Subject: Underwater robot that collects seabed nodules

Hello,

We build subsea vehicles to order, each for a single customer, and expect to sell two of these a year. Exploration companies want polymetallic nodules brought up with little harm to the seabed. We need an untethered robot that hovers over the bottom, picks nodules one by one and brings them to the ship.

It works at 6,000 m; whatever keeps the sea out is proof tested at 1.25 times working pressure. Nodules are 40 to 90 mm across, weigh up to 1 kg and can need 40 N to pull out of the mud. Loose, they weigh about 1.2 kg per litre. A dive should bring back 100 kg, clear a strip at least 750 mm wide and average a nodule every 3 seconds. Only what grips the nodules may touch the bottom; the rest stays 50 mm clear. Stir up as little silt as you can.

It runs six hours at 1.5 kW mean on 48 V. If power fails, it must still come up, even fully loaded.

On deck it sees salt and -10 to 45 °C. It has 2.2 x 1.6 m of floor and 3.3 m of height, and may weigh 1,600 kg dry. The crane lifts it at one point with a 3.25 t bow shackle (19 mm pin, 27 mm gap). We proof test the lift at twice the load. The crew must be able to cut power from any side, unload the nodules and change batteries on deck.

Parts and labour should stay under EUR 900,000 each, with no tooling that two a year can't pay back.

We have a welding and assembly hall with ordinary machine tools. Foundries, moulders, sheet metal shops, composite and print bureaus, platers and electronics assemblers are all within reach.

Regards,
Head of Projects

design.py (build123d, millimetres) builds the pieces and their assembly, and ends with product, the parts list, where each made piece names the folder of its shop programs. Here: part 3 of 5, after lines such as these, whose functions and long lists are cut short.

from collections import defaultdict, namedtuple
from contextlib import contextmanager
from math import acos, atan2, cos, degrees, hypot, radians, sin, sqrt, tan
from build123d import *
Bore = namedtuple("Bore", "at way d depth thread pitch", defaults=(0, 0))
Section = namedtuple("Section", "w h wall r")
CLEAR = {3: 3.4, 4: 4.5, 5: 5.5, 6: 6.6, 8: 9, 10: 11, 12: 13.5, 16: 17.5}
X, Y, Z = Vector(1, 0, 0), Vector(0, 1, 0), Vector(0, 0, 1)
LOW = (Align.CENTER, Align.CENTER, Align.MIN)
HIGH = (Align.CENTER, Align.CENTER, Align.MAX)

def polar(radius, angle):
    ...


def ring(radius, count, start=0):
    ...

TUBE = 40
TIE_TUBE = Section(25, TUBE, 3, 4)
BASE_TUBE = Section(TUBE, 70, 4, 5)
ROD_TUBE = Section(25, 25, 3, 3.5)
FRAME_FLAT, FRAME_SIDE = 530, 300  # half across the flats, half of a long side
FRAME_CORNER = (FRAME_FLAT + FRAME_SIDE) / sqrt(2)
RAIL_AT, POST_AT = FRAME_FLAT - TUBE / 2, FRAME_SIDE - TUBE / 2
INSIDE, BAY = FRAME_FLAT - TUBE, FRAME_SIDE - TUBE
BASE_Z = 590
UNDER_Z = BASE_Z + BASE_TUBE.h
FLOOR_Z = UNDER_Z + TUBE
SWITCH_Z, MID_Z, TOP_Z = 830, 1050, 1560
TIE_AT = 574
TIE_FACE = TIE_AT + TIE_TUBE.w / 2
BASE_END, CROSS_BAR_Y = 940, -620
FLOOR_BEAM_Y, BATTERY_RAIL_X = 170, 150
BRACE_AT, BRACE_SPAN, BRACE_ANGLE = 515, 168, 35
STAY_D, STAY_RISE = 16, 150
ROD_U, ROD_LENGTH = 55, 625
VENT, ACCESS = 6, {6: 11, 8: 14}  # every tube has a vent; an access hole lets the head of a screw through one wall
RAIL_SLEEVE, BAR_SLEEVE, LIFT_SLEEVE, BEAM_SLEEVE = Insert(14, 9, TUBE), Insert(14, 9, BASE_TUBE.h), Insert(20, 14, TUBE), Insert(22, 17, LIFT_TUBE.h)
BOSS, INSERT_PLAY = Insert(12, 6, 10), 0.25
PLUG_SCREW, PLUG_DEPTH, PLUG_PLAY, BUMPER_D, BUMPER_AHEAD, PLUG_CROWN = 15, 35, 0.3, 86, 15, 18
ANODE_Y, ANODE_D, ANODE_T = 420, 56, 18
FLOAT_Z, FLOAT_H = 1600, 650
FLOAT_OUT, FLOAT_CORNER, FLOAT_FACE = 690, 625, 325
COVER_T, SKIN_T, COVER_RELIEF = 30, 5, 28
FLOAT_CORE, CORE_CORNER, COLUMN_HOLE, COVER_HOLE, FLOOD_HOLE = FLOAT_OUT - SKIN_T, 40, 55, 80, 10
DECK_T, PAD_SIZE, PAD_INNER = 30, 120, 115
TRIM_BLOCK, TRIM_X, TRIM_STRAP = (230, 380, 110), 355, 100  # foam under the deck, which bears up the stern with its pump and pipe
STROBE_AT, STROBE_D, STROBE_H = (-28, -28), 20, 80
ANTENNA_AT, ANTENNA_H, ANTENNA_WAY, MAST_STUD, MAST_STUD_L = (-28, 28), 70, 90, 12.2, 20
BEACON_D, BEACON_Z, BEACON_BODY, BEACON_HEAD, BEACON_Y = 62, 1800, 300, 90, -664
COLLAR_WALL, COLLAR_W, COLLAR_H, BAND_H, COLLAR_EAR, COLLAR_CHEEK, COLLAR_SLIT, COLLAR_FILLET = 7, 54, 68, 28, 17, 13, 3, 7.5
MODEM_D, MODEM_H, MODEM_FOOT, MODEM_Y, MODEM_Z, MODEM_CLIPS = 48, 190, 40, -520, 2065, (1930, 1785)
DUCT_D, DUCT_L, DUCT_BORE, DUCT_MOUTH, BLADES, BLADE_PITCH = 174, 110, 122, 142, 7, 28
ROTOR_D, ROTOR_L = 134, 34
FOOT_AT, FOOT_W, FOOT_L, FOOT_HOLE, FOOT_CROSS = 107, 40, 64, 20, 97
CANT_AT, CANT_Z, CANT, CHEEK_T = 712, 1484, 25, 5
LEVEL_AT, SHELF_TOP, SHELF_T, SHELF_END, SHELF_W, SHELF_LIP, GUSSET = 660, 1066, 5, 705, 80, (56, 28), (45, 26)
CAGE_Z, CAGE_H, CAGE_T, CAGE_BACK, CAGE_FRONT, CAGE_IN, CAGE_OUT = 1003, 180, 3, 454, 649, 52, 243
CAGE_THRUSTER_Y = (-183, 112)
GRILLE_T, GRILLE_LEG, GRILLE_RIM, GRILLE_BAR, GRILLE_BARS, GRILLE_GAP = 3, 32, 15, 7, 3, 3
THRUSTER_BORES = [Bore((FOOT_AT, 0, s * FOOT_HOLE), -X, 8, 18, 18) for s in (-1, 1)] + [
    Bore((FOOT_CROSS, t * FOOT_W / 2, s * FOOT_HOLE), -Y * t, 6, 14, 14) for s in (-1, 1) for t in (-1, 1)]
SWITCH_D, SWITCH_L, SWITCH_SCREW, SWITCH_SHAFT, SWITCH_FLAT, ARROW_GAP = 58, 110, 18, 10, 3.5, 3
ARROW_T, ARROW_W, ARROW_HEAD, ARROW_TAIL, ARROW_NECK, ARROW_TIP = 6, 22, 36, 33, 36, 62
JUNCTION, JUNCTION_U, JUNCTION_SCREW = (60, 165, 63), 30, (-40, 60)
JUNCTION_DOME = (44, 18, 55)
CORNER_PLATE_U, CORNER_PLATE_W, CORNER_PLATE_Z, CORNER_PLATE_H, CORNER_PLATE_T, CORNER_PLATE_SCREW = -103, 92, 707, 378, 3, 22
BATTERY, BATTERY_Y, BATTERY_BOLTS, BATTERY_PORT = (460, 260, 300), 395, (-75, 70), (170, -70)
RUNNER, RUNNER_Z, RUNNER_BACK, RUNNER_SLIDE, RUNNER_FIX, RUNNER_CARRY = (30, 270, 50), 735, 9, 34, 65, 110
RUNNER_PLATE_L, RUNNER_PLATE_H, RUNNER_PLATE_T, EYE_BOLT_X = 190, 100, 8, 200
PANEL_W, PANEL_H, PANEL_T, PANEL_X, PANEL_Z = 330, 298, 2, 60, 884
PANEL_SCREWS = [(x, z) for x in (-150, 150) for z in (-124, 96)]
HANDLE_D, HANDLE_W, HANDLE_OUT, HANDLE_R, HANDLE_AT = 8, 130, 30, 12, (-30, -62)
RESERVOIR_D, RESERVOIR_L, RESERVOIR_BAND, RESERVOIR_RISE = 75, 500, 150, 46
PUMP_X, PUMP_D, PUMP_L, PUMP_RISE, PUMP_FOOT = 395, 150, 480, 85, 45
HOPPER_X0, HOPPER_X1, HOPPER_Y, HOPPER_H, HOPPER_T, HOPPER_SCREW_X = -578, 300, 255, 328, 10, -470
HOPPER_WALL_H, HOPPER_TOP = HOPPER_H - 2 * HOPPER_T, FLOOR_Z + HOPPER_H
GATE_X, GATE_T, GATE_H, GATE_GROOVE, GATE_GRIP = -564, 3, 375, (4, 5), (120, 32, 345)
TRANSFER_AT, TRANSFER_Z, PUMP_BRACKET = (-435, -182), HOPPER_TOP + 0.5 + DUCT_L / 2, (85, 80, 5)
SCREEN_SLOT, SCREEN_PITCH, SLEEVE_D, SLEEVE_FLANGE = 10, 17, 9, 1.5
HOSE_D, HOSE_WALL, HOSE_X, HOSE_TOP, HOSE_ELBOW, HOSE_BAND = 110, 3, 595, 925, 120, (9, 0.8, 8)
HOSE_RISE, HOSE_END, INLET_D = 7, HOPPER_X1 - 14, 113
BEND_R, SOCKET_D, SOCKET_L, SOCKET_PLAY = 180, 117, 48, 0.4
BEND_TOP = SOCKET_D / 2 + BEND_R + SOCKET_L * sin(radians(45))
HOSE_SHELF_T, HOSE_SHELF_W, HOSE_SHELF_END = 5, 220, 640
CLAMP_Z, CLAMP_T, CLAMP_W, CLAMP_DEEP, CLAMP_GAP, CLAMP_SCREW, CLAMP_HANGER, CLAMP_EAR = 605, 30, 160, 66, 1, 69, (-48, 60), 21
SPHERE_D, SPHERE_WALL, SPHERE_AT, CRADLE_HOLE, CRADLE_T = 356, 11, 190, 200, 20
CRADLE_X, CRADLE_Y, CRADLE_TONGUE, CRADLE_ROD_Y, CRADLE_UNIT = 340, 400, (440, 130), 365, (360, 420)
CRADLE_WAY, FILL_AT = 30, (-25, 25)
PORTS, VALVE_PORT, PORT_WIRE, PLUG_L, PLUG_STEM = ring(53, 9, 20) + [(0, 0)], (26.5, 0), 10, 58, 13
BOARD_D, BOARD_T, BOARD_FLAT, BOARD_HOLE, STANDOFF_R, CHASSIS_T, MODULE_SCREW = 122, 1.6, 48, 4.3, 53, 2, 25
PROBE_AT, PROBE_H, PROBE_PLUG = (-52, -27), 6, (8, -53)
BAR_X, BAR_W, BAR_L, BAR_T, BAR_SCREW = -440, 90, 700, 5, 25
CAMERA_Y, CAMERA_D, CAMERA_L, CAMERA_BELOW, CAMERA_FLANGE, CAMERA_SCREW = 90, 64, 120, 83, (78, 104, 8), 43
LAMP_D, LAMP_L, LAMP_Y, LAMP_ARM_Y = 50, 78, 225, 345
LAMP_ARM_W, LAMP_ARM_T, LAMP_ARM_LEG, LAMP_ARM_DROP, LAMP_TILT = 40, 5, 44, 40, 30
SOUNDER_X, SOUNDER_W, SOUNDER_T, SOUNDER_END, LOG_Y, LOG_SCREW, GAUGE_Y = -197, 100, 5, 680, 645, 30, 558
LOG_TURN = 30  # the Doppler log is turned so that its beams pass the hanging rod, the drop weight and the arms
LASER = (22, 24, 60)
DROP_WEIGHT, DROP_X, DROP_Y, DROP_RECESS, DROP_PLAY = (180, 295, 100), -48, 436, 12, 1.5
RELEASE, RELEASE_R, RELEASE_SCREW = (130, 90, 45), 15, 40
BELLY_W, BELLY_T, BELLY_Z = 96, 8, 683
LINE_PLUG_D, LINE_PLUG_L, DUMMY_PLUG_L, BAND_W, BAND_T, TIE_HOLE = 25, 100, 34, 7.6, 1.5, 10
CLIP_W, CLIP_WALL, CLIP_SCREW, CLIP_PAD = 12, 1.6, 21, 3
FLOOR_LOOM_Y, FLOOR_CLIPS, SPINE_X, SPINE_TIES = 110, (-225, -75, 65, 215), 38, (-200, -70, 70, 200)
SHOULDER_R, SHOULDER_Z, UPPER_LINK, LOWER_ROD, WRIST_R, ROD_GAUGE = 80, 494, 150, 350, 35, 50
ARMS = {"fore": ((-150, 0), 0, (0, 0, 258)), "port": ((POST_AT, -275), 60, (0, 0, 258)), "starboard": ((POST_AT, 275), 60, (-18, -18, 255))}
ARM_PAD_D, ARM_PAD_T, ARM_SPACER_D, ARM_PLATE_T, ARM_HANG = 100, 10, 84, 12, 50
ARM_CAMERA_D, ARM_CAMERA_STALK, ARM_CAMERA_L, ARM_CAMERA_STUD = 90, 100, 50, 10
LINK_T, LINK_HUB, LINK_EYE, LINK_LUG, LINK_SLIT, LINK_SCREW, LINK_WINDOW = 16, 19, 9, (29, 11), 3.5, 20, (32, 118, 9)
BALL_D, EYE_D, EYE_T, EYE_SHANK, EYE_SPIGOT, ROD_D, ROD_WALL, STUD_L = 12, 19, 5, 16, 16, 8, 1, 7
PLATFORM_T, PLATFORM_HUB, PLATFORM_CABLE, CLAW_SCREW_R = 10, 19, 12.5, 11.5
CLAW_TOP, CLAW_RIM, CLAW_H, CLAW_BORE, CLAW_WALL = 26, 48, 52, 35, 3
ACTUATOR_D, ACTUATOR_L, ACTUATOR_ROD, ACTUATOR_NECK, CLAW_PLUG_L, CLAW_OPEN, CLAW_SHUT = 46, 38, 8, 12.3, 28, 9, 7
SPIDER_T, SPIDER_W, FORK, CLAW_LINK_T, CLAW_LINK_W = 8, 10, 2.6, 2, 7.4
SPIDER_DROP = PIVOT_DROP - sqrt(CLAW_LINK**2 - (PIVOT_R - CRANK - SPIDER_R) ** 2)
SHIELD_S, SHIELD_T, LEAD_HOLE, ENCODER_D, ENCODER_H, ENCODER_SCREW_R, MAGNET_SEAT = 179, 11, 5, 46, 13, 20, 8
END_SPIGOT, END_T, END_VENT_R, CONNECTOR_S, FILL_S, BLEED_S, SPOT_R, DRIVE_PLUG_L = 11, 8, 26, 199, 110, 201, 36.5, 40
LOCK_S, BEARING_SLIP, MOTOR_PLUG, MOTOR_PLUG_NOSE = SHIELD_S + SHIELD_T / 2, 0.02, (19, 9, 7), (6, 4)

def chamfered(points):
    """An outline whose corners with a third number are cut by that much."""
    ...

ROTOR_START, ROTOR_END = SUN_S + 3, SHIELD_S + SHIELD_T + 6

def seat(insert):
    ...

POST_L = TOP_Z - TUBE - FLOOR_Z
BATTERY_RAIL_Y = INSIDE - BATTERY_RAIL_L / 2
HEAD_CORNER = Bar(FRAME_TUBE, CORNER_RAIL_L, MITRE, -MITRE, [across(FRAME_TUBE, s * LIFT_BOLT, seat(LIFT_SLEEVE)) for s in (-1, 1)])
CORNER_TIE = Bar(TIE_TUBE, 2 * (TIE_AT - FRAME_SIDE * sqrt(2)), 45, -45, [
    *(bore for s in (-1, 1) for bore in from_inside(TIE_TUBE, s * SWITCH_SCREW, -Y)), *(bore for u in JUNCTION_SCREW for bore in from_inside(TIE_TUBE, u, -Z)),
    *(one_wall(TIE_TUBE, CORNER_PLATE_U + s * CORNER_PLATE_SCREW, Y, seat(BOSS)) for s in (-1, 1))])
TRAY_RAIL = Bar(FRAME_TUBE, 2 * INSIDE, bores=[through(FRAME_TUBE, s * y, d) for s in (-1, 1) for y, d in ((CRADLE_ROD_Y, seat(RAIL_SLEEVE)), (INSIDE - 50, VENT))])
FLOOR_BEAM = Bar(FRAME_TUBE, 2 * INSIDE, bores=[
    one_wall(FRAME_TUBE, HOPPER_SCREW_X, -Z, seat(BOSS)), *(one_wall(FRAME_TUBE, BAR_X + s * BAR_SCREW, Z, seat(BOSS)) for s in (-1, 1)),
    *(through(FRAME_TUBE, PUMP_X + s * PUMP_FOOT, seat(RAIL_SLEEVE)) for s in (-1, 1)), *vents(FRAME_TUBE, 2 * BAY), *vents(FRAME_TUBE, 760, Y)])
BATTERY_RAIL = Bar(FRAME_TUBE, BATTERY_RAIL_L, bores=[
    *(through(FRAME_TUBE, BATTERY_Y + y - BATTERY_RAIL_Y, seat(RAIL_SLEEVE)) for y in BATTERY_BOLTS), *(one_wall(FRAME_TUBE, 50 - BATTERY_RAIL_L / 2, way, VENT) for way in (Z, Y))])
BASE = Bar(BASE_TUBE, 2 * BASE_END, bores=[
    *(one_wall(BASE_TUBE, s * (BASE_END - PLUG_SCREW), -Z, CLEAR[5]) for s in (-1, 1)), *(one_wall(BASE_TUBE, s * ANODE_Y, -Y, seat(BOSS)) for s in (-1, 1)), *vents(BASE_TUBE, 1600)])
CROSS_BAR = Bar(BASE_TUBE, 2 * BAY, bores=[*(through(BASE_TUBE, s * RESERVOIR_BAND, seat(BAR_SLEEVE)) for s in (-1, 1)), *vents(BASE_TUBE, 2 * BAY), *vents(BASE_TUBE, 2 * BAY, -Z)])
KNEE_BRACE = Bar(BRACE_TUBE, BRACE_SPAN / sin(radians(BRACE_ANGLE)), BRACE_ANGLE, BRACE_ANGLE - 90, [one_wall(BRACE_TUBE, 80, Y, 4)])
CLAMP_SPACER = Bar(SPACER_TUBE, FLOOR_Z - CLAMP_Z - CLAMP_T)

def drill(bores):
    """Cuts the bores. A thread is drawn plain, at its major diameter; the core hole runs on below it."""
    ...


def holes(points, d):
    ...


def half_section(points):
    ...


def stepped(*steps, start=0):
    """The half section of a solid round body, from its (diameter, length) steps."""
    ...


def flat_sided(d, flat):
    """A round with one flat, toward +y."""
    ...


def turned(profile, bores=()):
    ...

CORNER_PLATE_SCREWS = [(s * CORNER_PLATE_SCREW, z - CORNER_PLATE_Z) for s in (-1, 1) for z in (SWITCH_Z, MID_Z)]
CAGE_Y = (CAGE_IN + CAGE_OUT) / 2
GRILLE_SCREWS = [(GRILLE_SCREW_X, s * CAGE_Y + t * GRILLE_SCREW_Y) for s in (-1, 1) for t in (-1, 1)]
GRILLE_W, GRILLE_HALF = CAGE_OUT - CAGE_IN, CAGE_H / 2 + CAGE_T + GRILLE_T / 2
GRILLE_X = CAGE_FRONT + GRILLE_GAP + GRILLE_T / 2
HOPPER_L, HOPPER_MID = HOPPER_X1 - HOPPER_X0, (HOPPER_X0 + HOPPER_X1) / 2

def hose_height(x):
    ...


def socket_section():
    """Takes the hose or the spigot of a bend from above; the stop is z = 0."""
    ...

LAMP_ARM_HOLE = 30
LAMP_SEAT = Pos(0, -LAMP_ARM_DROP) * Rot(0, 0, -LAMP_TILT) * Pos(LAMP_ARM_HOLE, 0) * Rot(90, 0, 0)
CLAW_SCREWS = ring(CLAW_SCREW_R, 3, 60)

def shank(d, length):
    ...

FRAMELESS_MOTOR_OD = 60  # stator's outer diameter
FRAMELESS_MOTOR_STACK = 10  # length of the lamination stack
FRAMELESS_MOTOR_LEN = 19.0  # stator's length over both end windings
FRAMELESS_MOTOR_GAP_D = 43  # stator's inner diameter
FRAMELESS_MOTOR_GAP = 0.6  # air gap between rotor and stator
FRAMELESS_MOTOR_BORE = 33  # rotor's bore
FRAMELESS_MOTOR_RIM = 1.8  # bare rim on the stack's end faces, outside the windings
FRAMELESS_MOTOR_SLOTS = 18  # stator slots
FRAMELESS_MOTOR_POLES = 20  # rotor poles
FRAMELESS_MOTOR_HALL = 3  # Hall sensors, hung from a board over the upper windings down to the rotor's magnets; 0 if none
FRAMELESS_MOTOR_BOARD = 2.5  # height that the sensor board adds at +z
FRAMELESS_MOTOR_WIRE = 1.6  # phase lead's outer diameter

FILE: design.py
def make_frameless_motor_rotor():
    outer = FRAMELESS_MOTOR_GAP_D / 2 - FRAMELESS_MOTOR_GAP
    with BuildPart() as rotor:
        with Locations((0, 0, FRAMELESS_MOTOR_STACK / 2)):
            Cylinder(outer, FRAMELESS_MOTOR_STACK + 4)  # the magnets stand 2 mm out at each end
            Cylinder(FRAMELESS_MOTOR_BORE / 2, FRAMELESS_MOTOR_STACK + 4, mode=Mode.SUBTRACT)
            with PolarLocations(outer, FRAMELESS_MOTOR_POLES):
                Box((outer - FRAMELESS_MOTOR_BORE / 2) * 1.1, 0.5, FRAMELESS_MOTOR_STACK + 4, mode=Mode.SUBTRACT)  # between the magnets
    return rotor.part


def make_frameless_motor_leads():
    top = (FRAMELESS_MOTOR_LEN + FRAMELESS_MOTOR_STACK) / 2
    mid = (FRAMELESS_MOTOR_OD / 2 - FRAMELESS_MOTOR_RIM + FRAMELESS_MOTOR_GAP_D / 2 + 1.3) / 2
    with BuildPart() as leads:
        for k in (-1, 0, 1):  # three phases; the first 15 mm of about 300
            with Locations(Location((0, 0, 0), (0, 0, 180 + (k + 0.5) * 360 / FRAMELESS_MOTOR_SLOTS)) * Location((mid, 0, top + 7.5))):
                Cylinder(FRAMELESS_MOTOR_WIRE / 2, 15)
        if FRAMELESS_MOTOR_HALL:
            with BuildPart(mode=Mode.ADD):
                with Locations((0, 0, top + 0.6)):
                    Cylinder(mid + 2, 1.2)
                    Cylinder(FRAMELESS_MOTOR_GAP_D / 2 + 0.4, 1.2, mode=Mode.SUBTRACT)
                    Box(FRAMELESS_MOTOR_OD, FRAMELESS_MOTOR_OD, 9, align=(Align.MAX, Align.CENTER, Align.CENTER), mode=Mode.SUBTRACT)
                for k in (-1, 0, 1):  # the sensors reach down beside the magnets' ends, 120 electrical degrees apart
                    with Locations(Location((0, 0, 0), (0, 0, k * 240 / FRAMELESS_MOTOR_POLES)) * Location((FRAMELESS_MOTOR_GAP_D / 2 + 0.65, 0, FRAMELESS_MOTOR_STACK + 0.2))):
                        Box(1, 2.8, top + 0.8 - FRAMELESS_MOTOR_STACK, align=(Align.CENTER, Align.CENTER, Align.MIN))
                for k in (-2, -1, 0, 1, 2):
                    with Locations((mid, k * 1.4, top + FRAMELESS_MOTOR_BOARD / 2)):
                        Box(1.2, 1.2, FRAMELESS_MOTOR_BOARD)  # pads of the five thin sensor leads
    return leads.part


def make_encoder():
    with BuildPart() as encoder:
        with BuildSketch():
            Circle(ENCODER_D / 2)
            Rectangle(ENCODER_D + 2, 32, mode=Mode.INTERSECT)
            holes(ring(ENCODER_SCREW_R, 2), CLEAR[3])
        extrude(amount=ENCODER_H)
        drill([Bore((0, 0, 0), Z, 17, 9)])
    return encoder.part


def make_encoder_magnet():
    with BuildPart() as magnet:
        Cylinder(7, 8, align=LOW)
        drill([Bore((0, 0, 0), Z, MAGNET_SEAT, ROTOR_END - SHIELD_S - SHIELD_T)])
    return magnet.part


def wet_connector(thread, stem, sleeve, length):
    """A bulkhead socket with its keyed plug mated and the locking sleeve screwed down."""
    with BuildPart() as connector:
        revolve(shank(thread, stem), Axis.Z)
        with BuildSketch():
            RegularPolygon(sleeve / 2 - 1.5, 6, major_radius=False)
        extrude(amount=6)
        revolve(stepped((sleeve - 5, 3), (sleeve, 0.5 * length - 6), (0.62 * sleeve, 0.5 * length - 3), start=6), Axis.Z)
    return connector.part


def make_drive_connector():
    with BuildPart() as connector:
        add(wet_connector(12, 7, 20, DRIVE_PLUG_L))
        drill([Bore((0, 0, -7), Z, *MOTOR_PLUG_NOSE)])
    return connector.part


def make_motor_plug():
    """Ends the phase, Hall and encoder wires, and goes into the inner end of the drive's connector."""
    with BuildPart() as plug:
        Box(*MOTOR_PLUG, align=HIGH)
        chamfer(edges().filter_by(Axis.Y).group_by(Axis.Z)[-1], 2)
        Cylinder(MOTOR_PLUG_NOSE[0] / 2, MOTOR_PLUG_NOSE[1], align=LOW)
    return plug.part


def make_housing_connector():
    return wet_connector(16, PLUG_STEM, 24, PLUG_L)


def make_power_connector():
    return wet_connector(16, PLUG_STEM, 27, PLUG_L)


def make_claw_connector():
    return wet_connector(8, 6, 14, CLAW_PLUG_L)


def make_fill_coupling():
    return wet_connector(12, 10, 22, 45)


def make_relief_valve():
    with BuildPart() as valve:
        revolve(shank(12, 10), Axis.Z)
        revolve(stepped((18, 9)), Axis.Z)
        with BuildSketch(Plane.XY.offset(9)):
            RegularPolygon(4, 6, major_radius=False)
        extrude(amount=-5, mode=Mode.SUBTRACT)
    return valve.part


def make_ball_stud():
    """About the middle of its ball; the thread is toward -z."""
    face = -(ROD_GAUGE - LINK_T) / 2
    with BuildPart() as stud:
        Sphere(BALL_D / 2)
        revolve(half_section([(0, 0), (2.2, 0), (2.2, -8), (3.2, face + 3), (2.5, face), (2.5, face - STUD_L), (0, face - STUD_L)]), Axis.Z)
        with BuildSketch(Plane.XY.offset(face)):
            RegularPolygon(4, 6, major_radius=False)
        extrude(amount=3)
    return stud.part


def make_ball_eye():
    with BuildPart() as eye:
        with BuildSketch(Plane.YZ.offset(EYE_D / 2 - 2)):
            Circle(EYE_T / 2 - 0.2)
        with BuildSketch(Plane.YZ.offset(EYE_SHANK)):
            Circle(ROD_D / 2)
        loft()
        with BuildSketch(Plane.YZ.offset(EYE_SHANK)):
            Circle(ROD_D / 2 - ROD_WALL - 0.05)
        extrude(amount=EYE_SPIGOT)
        Cylinder(EYE_D / 2, EYE_T)
        Sphere(BALL_D / 2 + 0.03, mode=Mode.SUBTRACT)
    return eye.part


ACTUATOR_TOP = -PLATFORM_T / 2 - CLAW_WALL
NECK_L = PLATFORM_T + CLAW_WALL
ACTUATOR_BORES = [Bore((*p, 0), -Z, 3, 9, 9) for p in CLAW_SCREWS] + [Bore((0, 0, NECK_L), -Z, 8, 8, 8, 1)]
PUSH_ROD_L = SPIDER_DROP - SPIDER_T / 2 + ACTUATOR_TOP - CLAW_SHUT - 4
PUSH_ROD_BORES = [Bore((0, 0, 0), Z, 4, 10, 10)]


def make_claw_actuator():
    with BuildPart() as actuator:
        revolve(stepped((ACTUATOR_D, ACTUATOR_L), (ACTUATOR_NECK, NECK_L), start=-ACTUATOR_L), Axis.Z)
        drill(ACTUATOR_BORES + [Bore((0, 0, -ACTUATOR_L), Z, ACTUATOR_ROD + 0.1, ACTUATOR_L - 3.9)])
    return actuator.part


def make_claw_push_rod():
    with BuildPart() as rod:
        Cylinder(ACTUATOR_ROD / 2, PUSH_ROD_L, align=LOW)
        drill(PUSH_ROD_BORES)
    return rod.part


# ================================================================ Bought units of the vehicle
def make_thruster():
    """The potted stator ring about z, with its foot toward +x."""
    r, end, slot = DUCT_D / 2, DUCT_L / 2, ROTOR_L / 2 + 0.3
    with BuildPart() as duct:
        with BuildSketch(Plane.XZ):
            with BuildLine():
                half = [(ROTOR_D / 2 + 0.3, slot), (DUCT_BORE / 2, slot), (DUCT_MOUTH / 2, end), (r - 4, end), (r, 20)]
                Polyline(*half, *((x, -z) for x, z in half[::-1]), close=True)
            make_face()
            fillet(vertices().filter_by(lambda v: abs(v.Y) > end - 1), 5)
        revolve(axis=Axis.Z)
        with Locations((FOOT_AT, 0, 0)):
            Box(FOOT_AT - r + 10, FOOT_W, FOOT_L, align=(Align.MAX, Align.CENTER, Align.CENTER))
        drill(THRUSTER_BORES)
    return duct.part


def make_propeller():
    """A magnet ring whose blades point inward; there is no hub."""
    with BuildPart() as blade:
        for radius, chord, pitch in ((6, 3, BLADE_PITCH + 20), (DUCT_BORE / 2 - 4.5, 44, BLADE_PITCH), (DUCT_BORE / 2 + 1, 45, BLADE_PITCH)):
            with BuildSketch(Plane.YZ.offset(radius)):
                Rectangle(chord, 2.5, rotation=pitch)
        loft(ruled=True)
    with BuildPart() as propeller:
        Cylinder(ROTOR_D / 2, ROTOR_L)
        Cylinder(DUCT_BORE / 2, ROTOR_L, mode=Mode.SUBTRACT)
        with PolarLocations(0, BLADES):
            add(blade.part)
    return propeller.part


def can(steps, bores=(), start=0):
    with BuildPart() as unit:
        revolve(stepped(*steps, start=start), Axis.Z)
        drill(bores)
    return unit.part


def case(size, bores, edge=4):
    with BuildPart() as unit:
        with BuildSketch():
            RectangleRounded(size[0], size[1], edge)
        extrude(amount=size[2])
        drill(bores)
    return unit.part


def pair_of(span, d, depth, z=0, way=Z):
    return [Bore((s * span, 0, z), way, d, depth, depth) for s in (-1, 1)]


SWITCH_BORES = pair_of(SWITCH_SCREW, 6, 12)
SPINDLE_BORES = [Bore((0, 0, ARROW_GAP + ARROW_T - 0.4), -Z, 4, 12, 12)]


def make_switch():
    return can([(SWITCH_D, 14), (SWITCH_D - 3, SWITCH_L - 26), (SWITCH_D, 12)], SWITCH_BORES + [Bore((0, 0, SWITCH_L), -Z, 14.1, 15)])


def make_switch_spindle():
    with BuildPart() as spindle:
        extrude(flat_sided(SWITCH_SHAFT, SWITCH_FLAT), amount=ARROW_GAP + ARROW_T - 0.4)
        with Locations((0, 0, ARROW_GAP)):
            Cylinder(7, ARROW_GAP + 14.9, align=HIGH)
        drill(SPINDLE_BORES)
    return spindle.part


JUNCTION_AT = TIE_FACE - 4 - JUNCTION[0] / 2
JUNCTION_BORES = [Bore((TIE_AT - JUNCTION_AT, u - JUNCTION_U, JUNCTION[2]), -Z, 6, 12, 12) for u in JUNCTION_SCREW]


def make_junction_box():
    with BuildPart() as box:
        add(case(JUNCTION, JUNCTION_BORES))
        with Locations((0, JUNCTION_DOME[2], 0)):
            add(can([JUNCTION_DOME[:2]], [Bore((0, 0, -JUNCTION_DOME[1]), Z, VENT, 4)], -JUNCTION_DOME[1]))  # the cover of its diaphragm
    return box.part


BATTERY_BORES = [Bore((s * BATTERY_RAIL_X, -y, 0), Z, 8, 18, 18) for s in (-1, 1) for y in BATTERY_BOLTS] + [
    Bore((PANEL_X + x, -BATTERY[1] / 2, PANEL_Z - FLOOR_Z + z), Y, 6, 13, 13) for x, z in PANEL_SCREWS] + [Bore((*BATTERY_PORT, BATTERY[2]), -Z, 16, 16, 16, 1.5)]
BATTERY_BORES += [Bore((s * BATTERY[0] / 2, t * RUNNER_CARRY, RUNNER_Z - FLOOR_Z), -X * s, 8, 13, 13) for s in (-1, 1) for t in (-1, 1)]
BATTERY_BORES += [Bore((s * EYE_BOLT_X, 0, BATTERY[2]), -Z, 8, 16, 16) for s in (-1, 1)]
RUNNER_BORES = [Bore((0, s * RUNNER_FIX, 0), X, 8, RUNNER_BACK, RUNNER_BACK) for s in (-1, 1)]
RUNNER_WEB = 10


def make_battery():
    return case(BATTERY, BATTERY_BORES, 12)


def make_runner_channel():
    """About the middle of its back; the pack is toward +x."""
    with BuildPart() as channel:
        Box(RUNNER[0] - 6, *RUNNER[1:], align=(Align.MIN, Align.CENTER, Align.CENTER))
        with Locations((RUNNER_BACK, 0, 0)):
            Box(*RUNNER[:2], RUNNER_SLIDE + 0.1, align=(Align.MIN, Align.CENTER, Align.CENTER), mode=Mode.SUBTRACT)
        drill(RUNNER_BORES + [Bore((0, s * RUNNER_CARRY, 0), X, ACCESS[8], RUNNER_BACK) for s in (-1, 1)])
    return channel.part


def make_runner_slide():
    with BuildPart() as slide:
        with Locations((RUNNER[0], 0, 0)):
            Box(RUNNER[0] - RUNNER_BACK - 0.1, RUNNER[1], RUNNER_SLIDE, align=(Align.MAX, Align.CENTER, Align.CENTER))
        drill([Bore((0, s * RUNNER_CARRY, 0), X, d, depth) for s in (-1, 1) for d, depth in ((CLEAR[8], RUNNER[0]), (ACCESS[8], RUNNER[0] - RUNNER_WEB))])
    return slide.part


def make_ballast_sphere():
    with BuildPart() as sphere:
        Sphere(SPHERE_D / 2)
        revolve(stepped((70, 16), (26, 22), start=SPHERE_D / 2 - 8), Axis.Z)  # port boss with its neck
        Sphere(SPHERE_D / 2 - SPHERE_WALL, mode=Mode.SUBTRACT)
    return sphere.part


PUMP_BORES = [Bore((s * PUMP_FOOT, t * FLOOR_BEAM_Y, 0), Z, 8, 18, 18) for s in (-1, 1) for t in (-1, 1)]
RESERVOIR_BORES = pair_of(RESERVOIR_BAND, 8, 12)
CRADLE_UNIT_BORES = pair_of((CRADLE_UNIT[1] - CRADLE_UNIT[0]) / 2, 8, 18)
MANIFOLD = (86, 170, 55)
MANIFOLD_BORES = CRADLE_UNIT_BORES + [Bore((FILL_AT[0], -MANIFOLD[1] / 2, FILL_AT[1]), Y, 12, 12, 12, 1.5)]


def lying_can(steps, rise, feet, foot, bores, turn=0):
    """A round unit lying along x on feet; turn swings it about z."""
    with BuildPart() as body:
        revolve(stepped(*steps, start=-sum(length for _, length in steps) / 2), Axis.Z)
    with BuildPart() as unit:
        with Locations(Rot(0, 0, turn) * Pos(0, 0, rise) * Rot(0, 90, 0)):
            add(body.part)
        with Locations(*(Rot(0, 0, turn) * Pos(x, 0, 0) for x in feet)):
            Box(*foot, align=LOW)
        drill(bores)
    return unit.part


def make_ballast_pump():
    steps = [(PUMP_D, 30), (PUMP_D - 12, 190), (PUMP_D, 60), (PUMP_D - 30, 170), (PUMP_D, 30)]
    return lying_can(steps, PUMP_RISE, (-FLOOR_BEAM_Y, FLOOR_BEAM_Y), (36, 2 * PUMP_FOOT + 24, 45), PUMP_BORES, 90)


def make_oil_reservoir():
    end = RESERVOIR_L / 2 - RESERVOIR_BAND - 7
    band, body = RESERVOIR_D + 3, RESERVOIR_D
    steps = [(body - 12, 8), (body, end - 8), (band, 14), (body, 2 * RESERVOIR_BAND - 14), (band, 14), (body, end - 8), (body - 12, 8)]
    return lying_can(steps, RESERVOIR_RISE, (-RESERVOIR_BAND, RESERVOIR_BAND), (20, 36, 18), RESERVOIR_BORES)


def make_oil_compensator():
    return lying_can([(100, 14), (92, 110), (100, 22), (30, 20)], 95, (0,), (84, 30, 52), CRADLE_UNIT_BORES)


def make_valve_manifold():
    with BuildPart() as manifold:
        Box(*MANIFOLD, align=LOW)
        with Locations((0, 0, MANIFOLD[2])), GridLocations(42, 42, 2, 4):
            Cylinder(16, 50, align=LOW)  # a flood and an outlet valve for each sphere
        drill(MANIFOLD_BORES)
    return manifold.part


def make_beacon():
    return can([(30, 14), (BEACON_D, BEACON_BODY - 14)])


def make_beacon_head():
    return can([(BEACON_D, 38), (BEACON_D - 4, 4), (BEACON_D, BEACON_HEAD - 42)])


def make_modem():
    return can([(22, 26), (MODEM_D - 6, MODEM_H - COLLAR_H - 34), (MODEM_D, COLLAR_H + 8)])


def make_strobe():
    return can([(MAST_STUD, MAST_STUD_L), (STROBE_D, STROBE_H)], start=-MAST_STUD_L)


def make_antenna():
    return can([(MAST_STUD, MAST_STUD_L), (STROBE_D, ANTENNA_H)], start=-MAST_STUD_L)


CAMERA_BORES = [Bore((0, s * CAMERA_SCREW, 0), Z, 6, CAMERA_FLANGE[2], CAMERA_FLANGE[2]) for s in (-1, 1)]
LAMP_BORES = [Bore((0, 0, 0), Z, 6, 11, 11)]
LOG_BORES, RELEASE_BORES = pair_of(LOG_SCREW, 6, 10), pair_of(RELEASE_SCREW, 8, 15)
LASER_BORES = [Bore((s * 15, -LASER[1] / 2, LASER[0] / 2), Y, 4, 12, 12) for s in (-1, 1)]
MODULE_BORES = [Bore((0, s * MODULE_SCREW, 0), Z, 4, 10, 10) for s in (-1, 1)]


def make_camera():
    below = CAMERA_BELOW + BAR_T
    with BuildPart() as camera:
        revolve(stepped((CAMERA_D, 22), (CAMERA_D - 4, 40), (CAMERA_D, CAMERA_L - 62), start=-below), Axis.Z)
        with BuildSketch():
            RectangleRounded(CAMERA_FLANGE[0], CAMERA_FLANGE[1], 20)
        extrude(amount=CAMERA_FLANGE[2])
        drill(CAMERA_BORES + [Bore((0, 0, -below), Z, 40, 3)])
    return camera.part


def make_arm_camera():
    """Hangs on its stud between the three shoulders, and looks down at the claw through a dome."""
    with BuildPart() as camera:
        revolve(stepped((ARM_CAMERA_D, ARM_CAMERA_L), (36, ARM_CAMERA_STALK), start=-ARM_CAMERA_STALK - ARM_CAMERA_L), Axis.Z)
        with Locations((0, 0, 5 - ARM_CAMERA_STALK - ARM_CAMERA_L)):
            Sphere(ARM_CAMERA_D / 2 - 6)
        Cylinder(ARM_CAMERA_STUD / 2, ARM_PLATE_T - 1, align=LOW)
    return camera.part


def make_line_connector():
    return can([(15, 22), (LINE_PLUG_D, LINE_PLUG_L - 44), (15, 22)])


CRADLE_WEB, DECK_AND_RAIL, DECK_AND_BLOCK = Section(LINE_PLUG_D, CRADLE_T, 0, 0), Section(TUBE, TUBE + DECK_T, 0, 0), Section(TRIM_BLOCK[0], TRIM_BLOCK[2] + DECK_T, 0, 0)

def make_cable_tie(section, bundle=LINE_PLUG_D):
    """Drawn tight round a bar, and round the connector or the loom that lies against it toward -x."""
    w, h, _, r = section
    with BuildSketch() as held:
        if 2 * r == w:
            Circle(r)
        elif r:
            RectangleRounded(h, w, r)
        else:
            Rectangle(h, w)
        if bundle:
            corner, middle = Vector(r - h / 2, w / 2 - r), Vector(-(h + bundle) / 2, 0)
            span = corner - middle
            out = Vector(*polar(1, degrees(atan2(span.Y, span.X) + acos((bundle / 2 - r) / span.length))))
            half = [tuple(p)[:2] for p in (corner + out * r, middle + out * bundle / 2)]
            Polygon(*half, *((x, -y) for x, y in half[::-1]), align=None)
            with Locations(middle):
                Circle(bundle / 2)
    with BuildPart() as tie:
        with BuildSketch():
            add(held.sketch)
            offset(amount=BAND_T)
            with Locations((h / 2, 0)):
                Rectangle(5 + BAND_T, 9, align=(Align.MIN, Align.CENTER))
            add(held.sketch, mode=Mode.SUBTRACT)
        extrude(amount=BAND_W / 2, both=True)
    return tie.part


CLIP_RISE = LINE_PLUG_D / 2 + CLIP_WALL


def make_loom_clip():
    """About the loom; the face that it is screwed to is toward +x."""
    with BuildPart() as clip:
        with BuildSketch():
            Circle(CLIP_RISE)
            with Locations((CLIP_RISE, 0)):
                Rectangle(2 * CLIP_WALL, CLIP_SCREW + CLIP_W / 2, align=(Align.MAX, Align.MIN))
            Circle(LINE_PLUG_D / 2, mode=Mode.SUBTRACT)
        extrude(amount=CLIP_W / 2, both=True)
        drill([Bore((CLIP_RISE, CLIP_SCREW, 0), -X, CLEAR[5], 2 * CLIP_WALL)])
    return clip.part


def make_bonded_clip():
    with BuildPart() as clip:
        Cylinder(CLIP_RISE, BAND_W)
        with Locations((LINE_PLUG_D / 2 + CLIP_PAD, 0, 0)):
            Box(CLIP_PAD - 0.2, 28, 28, align=(Align.MAX, Align.CENTER, Align.CENTER))
        Cylinder(LINE_PLUG_D / 2, BAND_W, mode=Mode.SUBTRACT)
    return clip.part


def make_hose_band():
    with BuildPart() as band:
        Cylinder(SOCKET_D / 2 + HOSE_BAND[1], HOSE_BAND[0])
        with Locations(Location((SOCKET_D / 2 + 4, 0, 0), (90, 0, 0))):
            Cylinder(4, 22)
        Cylinder(SOCKET_D / 2, HOSE_BAND[0], mode=Mode.SUBTRACT)
    return band.part


def make_grommet(hole, lead, length):
    return turned([(lead / 2 + 0.1, -length), (hole / 2, -length), (hole / 2, 0), (hole / 2 + 1, 0), (hole / 2 + 1, 1), (lead / 2 + 0.1, 1)])


def make_compression_sleeve():
    bore, r = CLEAR[6] / 2, SLEEVE_D / 2 - 0.1
    return turned([(bore, -HOPPER_T), (r, -HOPPER_T), (r, 0), (8, 0), (8, SLEEVE_FLANGE), (bore, SLEEVE_FLANGE)])


def make_leak_probe():
    return can([(8, PROBE_H)])


def make_dummy_plug():
    return can([(10, 10), (19, DUMMY_PLUG_L - 10)])


def make_lamp():
    return can([(LAMP_D - 14, LAMP_L - 34), (LAMP_D, 34)], LAMP_BORES + [Bore((0, 0, LAMP_L), -Z, LAMP_D - 12, 3)])


def make_doppler_log():
    with BuildPart() as log:
        revolve(half_section(chamfered([(0, 0), (58, 0, 2), (58, 50), (18, 73), (0, 73)])), Axis.Z)
        with PolarLocations(0, 4, 45), Locations(Pos(38, 0, 61.5) * Rot(0, 30, 0)):
            Cylinder(18, 4)
        drill(LOG_BORES)
    return log.part


def make_depth_gauge():
    return can([(32, 60), (20, 12)], LAMP_BORES)


def make_weight_release():
    return case(RELEASE, RELEASE_BORES, RELEASE_R)


def make_line_laser():
    return case((LASER[2], LASER[1], LASER[0]), LASER_BORES, 3)


def make_anode():
    return turned([(CLEAR[6] / 2, 0), (ANODE_D / 2, 0), (ANODE_D / 2 - 6, ANODE_T), (CLEAR[6] / 2, ANODE_T)])


def make_module(height):
    return case((70, 76, height), MODULE_BORES)


def make_hose():
    with BuildPart() as hose:
        with BuildLine(Plane.XZ):
            FilletPolyline((0, 0), (0, HOSE_TOP - BEND_TOP), (HOSE_END - HOSE_X, hose_height(HOSE_END) - BEND_TOP), radius=HOSE_ELBOW)
        with BuildSketch():
            Circle(HOSE_D / 2)
            Circle(HOSE_D / 2 - HOSE_WALL, mode=Mode.SUBTRACT)
        sweep()
    return hose.part


BEND_END = Pos(-BEND_R, 0, 0) * Rot(0, 45, 0) * Pos(BEND_R, 0, -SOCKET_L)


def make_hose_bend():
    with BuildPart() as bend:
        with BuildSketch():
            Circle(HOSE_D / 2)
            Circle(HOSE_D / 2 - HOSE_WALL, mode=Mode.SUBTRACT)
        revolve(axis=Axis((-BEND_R, 0, 0), Y), revolution_arc=45)
        with BuildSketch(Plane(BEND_END)):
            Circle(HOSE_D / 2)
            Circle(HOSE_D / 2 - HOSE_WALL, mode=Mode.SUBTRACT)
        extrude(amount=SOCKET_L)
        revolve(socket_section(), Axis.Z)
    return bend.part


CORE_H = FLOAT_H - COVER_T - SKIN_T
CORE_MIDDLE = (FLOAT_FACE + COLUMN_HOLE / 2, FLOAT_FACE - COLUMN_HOLE / 2, CORE_H)
CORE_SIDE = (FLOAT_CORE - FLOAT_FACE, 2 * FLOAT_FACE, CORE_H)
FOAM_DENSITY = 513  # kg/m3, the 32 lb/ft3 grade


def make_core_block():
    """Four of them close round the column; the corner that is sawn off leaves the shaft of a tie rod."""
    with BuildPart() as block:
        Box(*CORE_MIDDLE, align=LOW)
        chamfer(edges().filter_by(Axis.Z).sort_by(lambda edge: edge.center().X + edge.center().Y)[-1], CORE_CORNER)
    return block.part


def make_trim_block():
    with BuildPart() as block:
        Box(*TRIM_BLOCK, align=LOW)
    return block.part


def make_side_block():
    with BuildPart() as block:
        Box(*CORE_SIDE, align=LOW)
    return block.part


# ================================================================ Where each copy goes, and in which order
places, bodies = defaultdict(list), defaultdict(list, frame=[])
joins, joints, loops, couples, drives, tools, cables, order = ([] for _ in range(8))
benches = [order]
WORLD = Location()
SIDES = [Rot(0, 0, 90 * k) for k in range(4)]  # +x points out through a long side, the stern first
CORNERS = [Rot(0, 0, 90 * k - 45) for k in range(4)]  # +x points out through a corner
CROSSWISE, UPRIGHT = Rot(0, 0, 90), Rot(0, -90, 0)
RODS = {name: Pos((CORNERS[k] * Pos(FRAME_CORNER + ROD_TUBE.w / 2, u)).position) * CORNERS[0] for name, k, u in (("port rod", 3, ROD_U), ("starboard rod", 2, -ROD_U))}
INSERTS = {"Rail sleeve": RAIL_SLEEVE, "Bar sleeve": BAR_SLEEVE, "Lift sleeve": LIFT_SLEEVE, "Beam sleeve": BEAM_SLEEVE, "Weld boss": BOSS}


def point(frame, *p):
    return list((frame * Pos(*p)).position)


def heading(frame, way):
    return [round(v, 6) for v in (frame * Pos(way)).position - frame.position]


def facing(frame, at, z, x=None):
    return frame * Plane(at, x_dir=x, z_dir=z).location


def lay(name, at, body="frame"):
    places[name].append(at)
    bodies[body].append(f"{name}-{len(places[name])}")
    return bodies[body][-1]


def step(copies, way=Z, travel=50, **more):
    benches[-1].append({"put": list(copies), "from": list(way), "travel": travel, **more})
    return copies


def put(name, at, come=Z, travel=50, body="frame"):
    """One copy in a step of its own; it comes along its own direction "come"."""
    return step([lay(name, at, body)], heading(at, come), travel)[0]


def wrap(name, at, kind, *held):
    """A tie or band, closed round what it holds."""
    band = lay(name, at)
    benches[-1].append({"put": [band], "in_place": "opened" if kind == "clamp" else "tied"})
    join(kind, band, *held)
    return band


def put_all(name, ats, come=Z, travel=50, body="frame"):
    """Copies that don't touch each other; those that come the same way share a step."""
    ways, made = defaultdict(list), [lay(name, at, body) for at in ats]
    for copy, at in zip(made, ats):
        ways[tuple(heading(at, come))].append(copy)
    for way, copies in ways.items():
        step(copies, way, travel)
    return made


def thread_in(copy, *moves):
    """A way in of several moves, given from its place outward."""
    benches[-1].append({"put": [copy], "path": [list(move) for move in moves]})


def screw(name, frame, points, way, body="frame", room=2):
    """Screws whose heads bear at the points and look toward "way". Those that go into metal get thread lock."""
    return put_all(name, [facing(frame, p, way) for p in points], Z, int(name.split(" x ")[1].split(",")[0]) + room, body)


def join(kind, piece, *others):
    joins.extend([piece, other, kind] for other in others)


@contextmanager
def bench(name):
    """What is put inside is built aside, and goes in later as "@name"."""
    benches.append([])
    yield "@" + name
    order.append({"group": name, "steps": benches.pop()})


def hinge(name, on, moves, frame, axis=Z, **more):
    joints.append({"name": name, "type": "hinge", "on": on, "moves": moves, "at": point(frame, 0, 0, 0), "axis": heading(frame, axis), **more})


def weld(name, at, come, *onto, travel=60):
    copy = put(name, at, come, travel)
    join("weld", copy, *onto)  # TIG, 316L filler
    return copy


def weld_inserts(tube, bar, *kinds):
    """Each sleeve or boss goes into the holes that the tube has for it."""
    name, number = tube.rsplit("-", 1)
    for kind in kinds:
        for bore in bar.bores:
            if bore.d == seat(INSERTS[kind]):
                weld(kind, facing(places[name][int(number) - 1], bore.at, bore.way), -Z, tube, travel=INSERTS[kind].length + 5)


def build_ring(z, side_rails, corner_rail, posts=None):
    """Four long and four short rails, mitred; each long one lies on its two posts."""
    sides = [weld(side_rails[k], side * Pos(RAIL_AT, 0, z) * CROSSWISE, Z, *(posts[k] if posts else ())) for k, side in enumerate(SIDES)]
    at = Pos(FRAME_CORNER - TUBE / 2, 0, z) * CROSSWISE
    return sides, [weld(corner_rail, corner * at, -Y, sides[k], sides[k - 1]) for k, corner in enumerate(CORNERS)]


def build_frame():
    z = UNDER_Z + TUBE / 2
    foot, foot_corners = build_ring(z, ["Side rail"] * 4, "Foot corner rail")
    for s, rail in ((1, foot[1]), (-1, foot[3])):
        beam = weld("Floor beam", Pos(0, s * FLOOR_BEAM_Y, z), Z, foot[0], foot[2])
        rails = [weld("Battery rail", Pos(t * BATTERY_RAIL_X, s * BATTERY_RAIL_Y, z) * Rot(0, 0, 90 * s), Z, beam, rail) for t in (-1, 1)]
        weld_inserts(beam, FLOOR_BEAM, "Rail sleeve", "Weld boss")
        for tube in rails:
            weld_inserts(tube, BATTERY_RAIL, "Rail sleeve")
        weld("Belly plate", Pos(0, s * DROP_Y, BELLY_Z), Z, *rails)
    z = BASE_Z + BASE_TUBE.h / 2
    base = [weld("Base tube", Pos(s * POST_AT, 0, z) * Rot(0, 0, 90 * s), -Z, foot[1], foot[3], "Floor beam-1", "Floor beam-2") for s in (-1, 1)]
    for tube in base:
        weld_inserts(tube, BASE, "Weld boss")
    arm_bar = weld("Arm bar", Pos(*ARMS["fore"][0], z) * CROSSWISE, -Z, "Floor beam-1", "Floor beam-2")
    weld_inserts(weld("Cross bar", Pos(0, CROSS_BAR_Y, z), -Z, *base, travel=80), CROSS_BAR, "Bar sleeve")
    weld("Sounder plate", Pos(SOUNDER_X, 0, UNDER_Z - SOUNDER_T), -Z, foot[1])
    for tube, s in zip(base, (-1, 1)):
        for rail, t in ((foot[1], 1), (foot[3], -1)):
            weld("Runner plate", facing(WORLD, (s * (BAY + RUNNER_PLATE_T * (s != t)), 0, UNDER_Z), X * t, Y * t), Y, tube, rail)
    for centre, turn, _ in ARMS.values():
        weld("Arm pad", Pos(*centre, BASE_Z - ARM_PAD_T) * Rot(0, 0, turn), -Z, base[1] if centre[1] else arm_bar)
    for at, rail in zip(RODS.values(), foot_corners[:1:-1]):
        weld("Hanging rod", at * Pos(0, 0, FLOOR_Z - ROD_LENGTH / 2) * CROSSWISE * Rot(0, 90, 0), X, rail)
    weld("Hose shelf", Pos(HOSE_X, 0, FLOOR_Z), Z, foot[0])

    posts = [[weld("Post", side * Pos(RAIL_AT, s * POST_AT, FLOOR_Z + POST_L / 2) * Rot(0, 90, 0), -X, foot[k]) for s in (-1, 1)] for k, side in enumerate(SIDES)]
    for k, corner in enumerate(CORNERS):
        for z in (SWITCH_Z, MID_Z):
            tie = weld("Corner tie", corner * Pos(TIE_AT, 0, z) * CROSSWISE, -Y, posts[k][0], posts[k - 1][1])
            if k == 0:
                weld_inserts(tie, CORNER_TIE, "Weld boss")
        shelf = weld("Thruster shelf", corner * Pos(TIE_FACE, 0, SHELF_TOP - SHELF_T), X, tie)
        weld("Shelf gusset", facing(corner, (TIE_FACE, SHELF_T / 2, SHELF_TOP - SHELF_T), -Y, X), X, tie, shelf)
        weld("Shelf lip", facing(corner, (SHELF_END, 0, SHELF_TOP - SHELF_T / 2), X, Y), Z, shelf)
    for s, t in ((1, 0), (-1, 1)):
        weld_inserts(weld("Tray rail", Pos(s * POST_AT, 0, MID_Z) * CROSSWISE, Z, posts[1][t], posts[3][1 - t]), TRAY_RAIL, "Rail sleeve")
        weld("Stay", facing(WORLD, (s * POST_AT, -FRAME_FLAT - STAY_RISE / 2, UNDER_Z + STAY_RISE / 2), -X, Y + Z), -Y, base[1 - t], posts[3][1 - t])
    weld("Pump bracket", facing(WORLD, (-INSIDE, TRANSFER_AT[1] - FOOT_AT, TRANSFER_Z), -Y, X), X, posts[2][1], travel=30)

    decks = [weld("Cage deck", Pos(CAGE_BACK, 0, z), X, *posts[0], travel=120) for z in (CAGE_Z - CAGE_T, CAGE_Z + CAGE_H)]
    back = weld("Cage back", facing(WORLD, (CAGE_BACK - CAGE_T, 0, CAGE_Z + CAGE_H / 2), X, Y), -Z, *decks)
    for y in (-CAGE_OUT + CAGE_T, -CAGE_IN, CAGE_IN + CAGE_T, CAGE_OUT):
        weld("Cage side", facing(WORLD, (CAGE_BACK, y, CAGE_Z + CAGE_H / 2), -Y, X), X, back, *decks, travel=200)

    head, head_corners = build_ring(TOP_Z - TUBE / 2, ["Side rail"] + ["Hanger rail"] * 3, "Head corner rail", posts)
    lean = Vector(0, sin(radians(BRACE_ANGLE)), -cos(radians(BRACE_ANGLE)))
    brace = facing(WORLD, Vector(0, BAY, TOP_Z - TUBE - BRACE_SPAN / tan(radians(BRACE_ANGLE))) - lean * KNEE_BRACE.length / 2, X, lean)
    for k, (side, corner) in enumerate(zip(SIDES, CORNERS)):
        for t in (0, 1):
            weld("Knee brace", side * Pos(BRACE_AT, 0, 0) * Rot(0, 0, 180 * (1 - t)) * brace, -Y, head[k], posts[k][t])
        weld_inserts(head_corners[k], HEAD_CORNER, "Lift sleeve")
        if k:
            weld("Hanger pad", facing(side, (INSIDE, 0, TOP_Z - TUBE / 2), -X, Y), Z, head[k])
        for u in (-FOOT_W / 2 - 0.1, FOOT_W / 2 + 0.1 + CHEEK_T):  # welded with a gauge block between them
            weld("Thruster cheek", facing(corner, (FRAME_CORNER, u, TOP_Z - TUBE / 2), -Y, X), X, head_corners[k])

    for s in (-1, 1):
        for name, end in (("Bumper", -1), ("Tube plug", 1)):
            put(name, facing(WORLD, (s * POST_AT, end * BASE_END, BASE_Z + BASE_TUBE.h / 2), Y * end, X * -end))
            screw("Tapping screw 4.8 x 19", WORLD, [(s * POST_AT, end * (BASE_END - PLUG_SCREW), UNDER_Z)], Z)
            anode = facing(WORLD, (s * BAY, end * ANODE_Y, BASE_Z + BASE_TUBE.h / 2), X * -s)
            put("Anode", anode, travel=25)
            screw("Screw M6 x 25", anode, [(0, 0, ANODE_T)], Z)


def thruster(name, at, come, travel):
    unit = step([lay("Thruster", at), lay("Propeller", at, name)], heading(at, come), travel)
    hinge(name, "frame", name, at)
    drives.append({"joint": name, "by": unit, "rated": 2.5, "peak": 4, "speed": 12000, "brake": False})


def build_caged_thrusters():
    z = CAGE_Z + CAGE_H / 2
    for k, y in enumerate(CAGE_THRUSTER_Y):
        thruster(f"caged thruster {k + 1}", facing(WORLD, (CAGE_BACK + FOOT_AT, y, z), Y, -X), -X, 220)
        screw("Screw M8 x 20", WORLD, [(CAGE_BACK - CAGE_T, y + s * FOOT_HOLE, z) for s in (-1, 1)], -X)
    put_all("Cage grille", [facing(WORLD, (GRILLE_X, s * CAGE_Y, z), -Y, X) for s in (-1, 1)], X)
    for s in (-1, 1):
        screw("Button screw M3 x 6", WORLD, [(*p, z + s * (GRILLE_HALF + GRILLE_T / 2)) for p in GRILLE_SCREWS], Z * s)


def build_canted_thrusters():
    for k, corner in enumerate(CORNERS):
        canted = corner * Pos(CANT_AT, 0, CANT_Z) * Rot(0, CANT, 180)
        thruster(f"canted thruster {k + 1}", canted, -X, 60)
        for t in (-1, 1):
            screw("Screw M6 x 16", canted, [(FOOT_CROSS, t * (FOOT_W / 2 + 0.1 + CHEEK_T), s * FOOT_HOLE) for s in (-1, 1)], Y * t)


def build_corners():
    for k, corner in enumerate(CORNERS):
        put("Junction box", corner * Pos(JUNCTION_AT, JUNCTION_U, MID_Z - TUBE / 2 - JUNCTION[2]), -Z, 20)
        screw("Screw M6 x 12", corner, [(TIE_AT, u, MID_Z - TUBE / 2 + TIE_TUBE.wall) for u in JUNCTION_SCREW], Z, room=TUBE)
        thruster(f"level thruster {k + 1}", facing(corner, (LEVEL_AT, 0, SHELF_TOP + FOOT_AT), Y * (-1) ** k, -Z), -X, 30)
        screw("Screw M8 x 20", corner, [(LEVEL_AT, s * FOOT_HOLE, SHELF_TOP - SHELF_T) for s in (-1, 1)], -Z)
        at, name = facing(corner, (TIE_FACE, 0, SWITCH_Z), X, Y), f"switch {k + 1}"
        knob = at * Pos(0, 0, SWITCH_L)
        unit = step([lay("Switch", at), lay("Switch spindle", knob, name)], heading(at, Z))
        screw("Screw M6 x 12", at, [(s * SWITCH_SCREW, 0, -TIE_TUBE.wall) for s in (-1, 1)], -Z, room=60)
        put("Switch arrow", knob * Pos(0, 0, ARROW_GAP), Z, 15, name)
        put("Large washer M4", knob * Pos(0, 0, ARROW_GAP + ARROW_T), Z, 5, name)
        screw("Screw M4 x 10", knob, [(0, 0, ARROW_GAP + ARROW_T + 1)], Z, name)
        hinge(name, "frame", name, knob, holds_by=unit)
    plate = facing(CORNERS[0], (TIE_FACE, CORNER_PLATE_U, CORNER_PLATE_Z), X, Y)
    put("Corner plate", plate)
    screw("Button screw M6 x 12", plate, [(*p, CORNER_PLATE_T) for p in CORNER_PLATE_SCREWS], Z)


def build_sensors():
    with bench("sensor bar") as group:
        bar = Pos(BAR_X, 0, UNDER_Z - BAR_T)
        put("Sensor bar", bar)
        put_all("Camera", [bar * Pos(0, s * CAMERA_Y, BAR_T) for s in (-1, 1)], Z, 100)
        screw("Screw M6 x 12", bar, [(0, s * CAMERA_Y + t * CAMERA_SCREW, 0) for s in (-1, 1) for t in (-1, 1)], -Z)
        for s in (-1, 1):
            put("Lamp", facing(bar, (0, s * LAMP_Y, 0), -Z))
            screw("Screw M6 x 12", bar, [(0, s * LAMP_Y, BAR_T)], Z)
            arm = facing(bar, (0, s * LAMP_ARM_Y, -LAMP_ARM_T / 2), X * s, Y * s)
            put("Lamp arm", arm, -Y)
            screw("Screw M6 x 20", arm, [(-LAMP_ARM_HOLE, -LAMP_ARM_T / 2, 0)], -Y)
            put("Lock nut M6", bar * Pos(0, s * (LAMP_ARM_Y - LAMP_ARM_HOLE), BAR_T), Z, 12)
            put("Lamp", arm * LAMP_SEAT * Pos(0, 0, LAMP_ARM_T / 2), Z, 20)
            screw("Screw M6 x 12", arm * LAMP_SEAT, [(0, 0, -LAMP_ARM_T / 2)], -Z)
    step([group], -Z, 60)
    screw("Screw M6 x 12", bar, [(t * BAR_SCREW, s * FLOOR_BEAM_Y, 0) for s in (-1, 1) for t in (-1, 1)], -Z)
    for name, y, turn, span in (("Doppler log", LOG_Y, LOG_TURN, (-1, 1)), ("Depth gauge", GAUGE_Y, 0, (0,))):
        seat = Pos(SOUNDER_X, y, UNDER_Z) * Rot(0, 0, turn)
        put(name, facing(seat, (0, 0, -SOUNDER_T), -Z, X))
        screw("Screw M6 x 12", seat, [(s * LOG_SCREW, 0, 0) for s in span], Z)
    for at in places["Hanging rod"]:
        rod = at * Pos(ROD_LENGTH / 2 - 30, 0, 0)
        put("Line laser", rod * Pos(0, (ROD_TUBE.w + LASER[1]) / 2, -LASER[0] / 2), Y)
        screw("Screw M4 x 10", rod, [(t * 15, ROD_TUBE.w / 2 - ROD_TUBE.wall, 0) for t in (-1, 1)], -Y, room=28)


def build_hopper():
    with bench("hopper") as group:  # hot-air welded
        floor = put("Hopper floor", Pos(0, 0, FLOOR_Z))
        sides = [weld("Hopper side", facing(WORLD, (HOPPER_MID, s * HOPPER_Y, FLOOR_Z + HOPPER_H / 2), -Y * s, X), Z, floor) for s in (-1, 1)]
        wall = weld("Hopper inlet wall", facing(WORLD, (HOPPER_X1 - HOPPER_T, 0, FLOOR_Z + HOPPER_T), X, Y), Z, floor, *sides)
        weld("Hopper lid", Pos(0, 0, HOPPER_TOP - HOPPER_T), Z, wall, *sides)
    step([group], -X, HOPPER_L)
    put_all("Compression sleeve", [Pos(HOPPER_SCREW_X, s * FLOOR_BEAM_Y, FLOOR_Z + HOPPER_T) for s in (-1, 1)], Z, 15)
    screw("Button screw M6 x 20", WORLD, [(HOPPER_SCREW_X, s * FLOOR_BEAM_Y, FLOOR_Z + HOPPER_T + SLEEVE_FLANGE) for s in (-1, 1)], Z)
    pump = facing(WORLD, (*TRANSFER_AT, TRANSFER_Z), Z, -Y)
    thruster("transfer pump", pump, -X, 60)
    screw("Screw M8 x 20", pump, [(FOOT_AT + PUMP_BRACKET[2], 0, s * FOOT_HOLE) for s in (-1, 1)], X)
    for s in (-1, 1):
        for clip in put_all("Loom clip", [facing(WORLD, (x, s * FLOOR_LOOM_Y, FLOOR_Z - CLIP_RISE), X * s, Z) for x in FLOOR_CLIPS], -X, 10):
            screw("Tapping screw 4.8 x 13", places["Loom clip"][int(clip.rsplit("-", 1)[1]) - 1], [(CLIP_RISE - 2 * CLIP_WALL, CLIP_SCREW, 0)], -X)


def build_gate():
    at = facing(WORLD, (GATE_X - GATE_T / 2, 0, FLOOR_Z + HOPPER_T), X, Y)
    put("Hopper gate", at, Y, HOPPER_WALL_H + 5, "hopper gate")
    joints.append({"name": "hopper gate", "type": "slide", "on": "frame", "moves": "hopper gate", "at": point(at, 0, 0, 0), "axis": [0, 0, 1],
                   "range": [0, HOPPER_WALL_H - 28], "comes_out": True})


def build_battery(number, pack):
    """With its four bolts out and its plug off, the pack runs out to the stops of its runners, and is lifted off them by the eye bolts."""
    runners = [facing(pack, (s * BAY, 0, RUNNER_Z - FLOOR_Z), Z, -X * s) for s in (-1, 1)]
    with bench(f"battery {number}") as group:
        put("Battery", pack)
        put_all("Eye bolt", [pack * Pos(s * EYE_BOLT_X, 0, BATTERY[2]) * CROSSWISE for s in (-1, 1)], Z, 15)
        for at in runners:
            step([lay("Runner channel", at), lay("Runner slide", at)], heading(at, -X))
            screw("Screw M8 x 20", at, [(RUNNER[0] - RUNNER_WEB, s * RUNNER_CARRY, 0) for s in (-1, 1)], -X, room=RUNNER[0])
    step([group], heading(pack, -Y), 280)
    for at in runners:
        screw("Screw M8 x 16", at, [(-RUNNER_PLATE_T, s * RUNNER_FIX, 0) for s in (-1, 1)], -X)
    screw("Screw M8 x 55", pack, [(s * BATTERY_RAIL_X, -y, -TUBE) for s in (-1, 1) for y in BATTERY_BOLTS], -Z)
    put("Battery connector", pack * Pos(*BATTERY_PORT, BATTERY[2]), Z, 20)
    front = facing(pack, (PANEL_X, -BATTERY[1] / 2, PANEL_Z - FLOOR_Z), -Y, X)
    with bench(f"panel {number}") as group:
        weld("Handle", front * Pos(*HANDLE_AT, PANEL_T), Z, put("Battery panel", front))
    step([group], heading(front, Z))
    screw("Button screw M6 x 12", front, [(*p, PANEL_T) for p in PANEL_SCREWS], Z)


def build_lower_bays():
    thread_in(lay("Ballast pump", Pos(PUMP_X, 0, FLOOR_Z)), Z * 10, X * 340)
    screw("Screw M8 x 55", WORLD, [(PUMP_X + s * PUMP_FOOT, t * FLOOR_BEAM_Y, UNDER_Z) for s in (-1, 1) for t in (-1, 1)], -Z)
    for s in (-1, 1):
        put("Weight release", facing(WORLD, (DROP_X, s * DROP_Y, BELLY_Z), -Z, X))
        screw("Screw M8 x 20", WORLD, [(DROP_X + t * RELEASE_SCREW, s * DROP_Y, BELLY_Z + BELLY_T) for t in (-1, 1)], Z)
    for k, turn in enumerate((0, 180)):
        build_battery(k + 1, Rot(0, 0, turn) * Pos(0, -BATTERY_Y, FLOOR_Z))
    put("Oil reservoir", Pos(0, CROSS_BAR_Y, UNDER_Z))  # it is laid aside on its hose when the battery behind it is changed
    screw("Screw M8 x 80", WORLD, [(s * RESERVOIR_BAND, CROSS_BAR_Y, BASE_Z) for s in (-1, 1)], -Z)


def hang_drop_weights():
    for k, s in enumerate((-1, 1)):
        join("magnet", f"Weight release-{k + 1}", put("Drop weight", Pos(DROP_X, s * DROP_Y, BELLY_Z - RELEASE[2] + DROP_RECESS - DROP_WEIGHT[2]), -Z, 600))


def build_hose():
    clamp = Pos(HOSE_X, 0, CLAMP_Z)
    hangers = [(CLAMP_HANGER[0], s * CLAMP_HANGER[1]) for s in (-1, 1)]
    put_all("Clamp spacer", [clamp * Pos(*p, CLAMP_T + CLAMP_SPACER.length / 2) * UPRIGHT for p in hangers], -X, 70)
    back = put("Hose clamp back", clamp, -Z)
    screw("Screw M8 x 90", clamp, [(*p, FLOOR_Z + HOSE_SHELF_T - CLAMP_Z) for p in hangers], Z)
    at = Pos(HOSE_X, 0, BEND_TOP)
    last = hose = put("Hose", at, Vector(cos(radians(HOSE_RISE)), 0, -sin(radians(HOSE_RISE))), 380)
    join("clamp", hose, back, put("Hose clamp front", clamp, X))
    screw("Screw M6 x 40", clamp, [(CLAMP_EAR, s * CLAMP_SCREW, CLAMP_T / 2) for s in (-1, 1)], X)
    for name in ("Hose bend", "Hose bend", "Scoop"):
        piece = put(name, at, -Z, SOCKET_L + 5)
        join("glue", piece, last)  # solvent cement
        at, last = at * BEND_END, piece
    wrap("Hose band", Pos(HOSE_X, 0, BEND_TOP + HOSE_BAND[2]) * Rot(0, 0, -45), "clamp", "Hose bend-1")
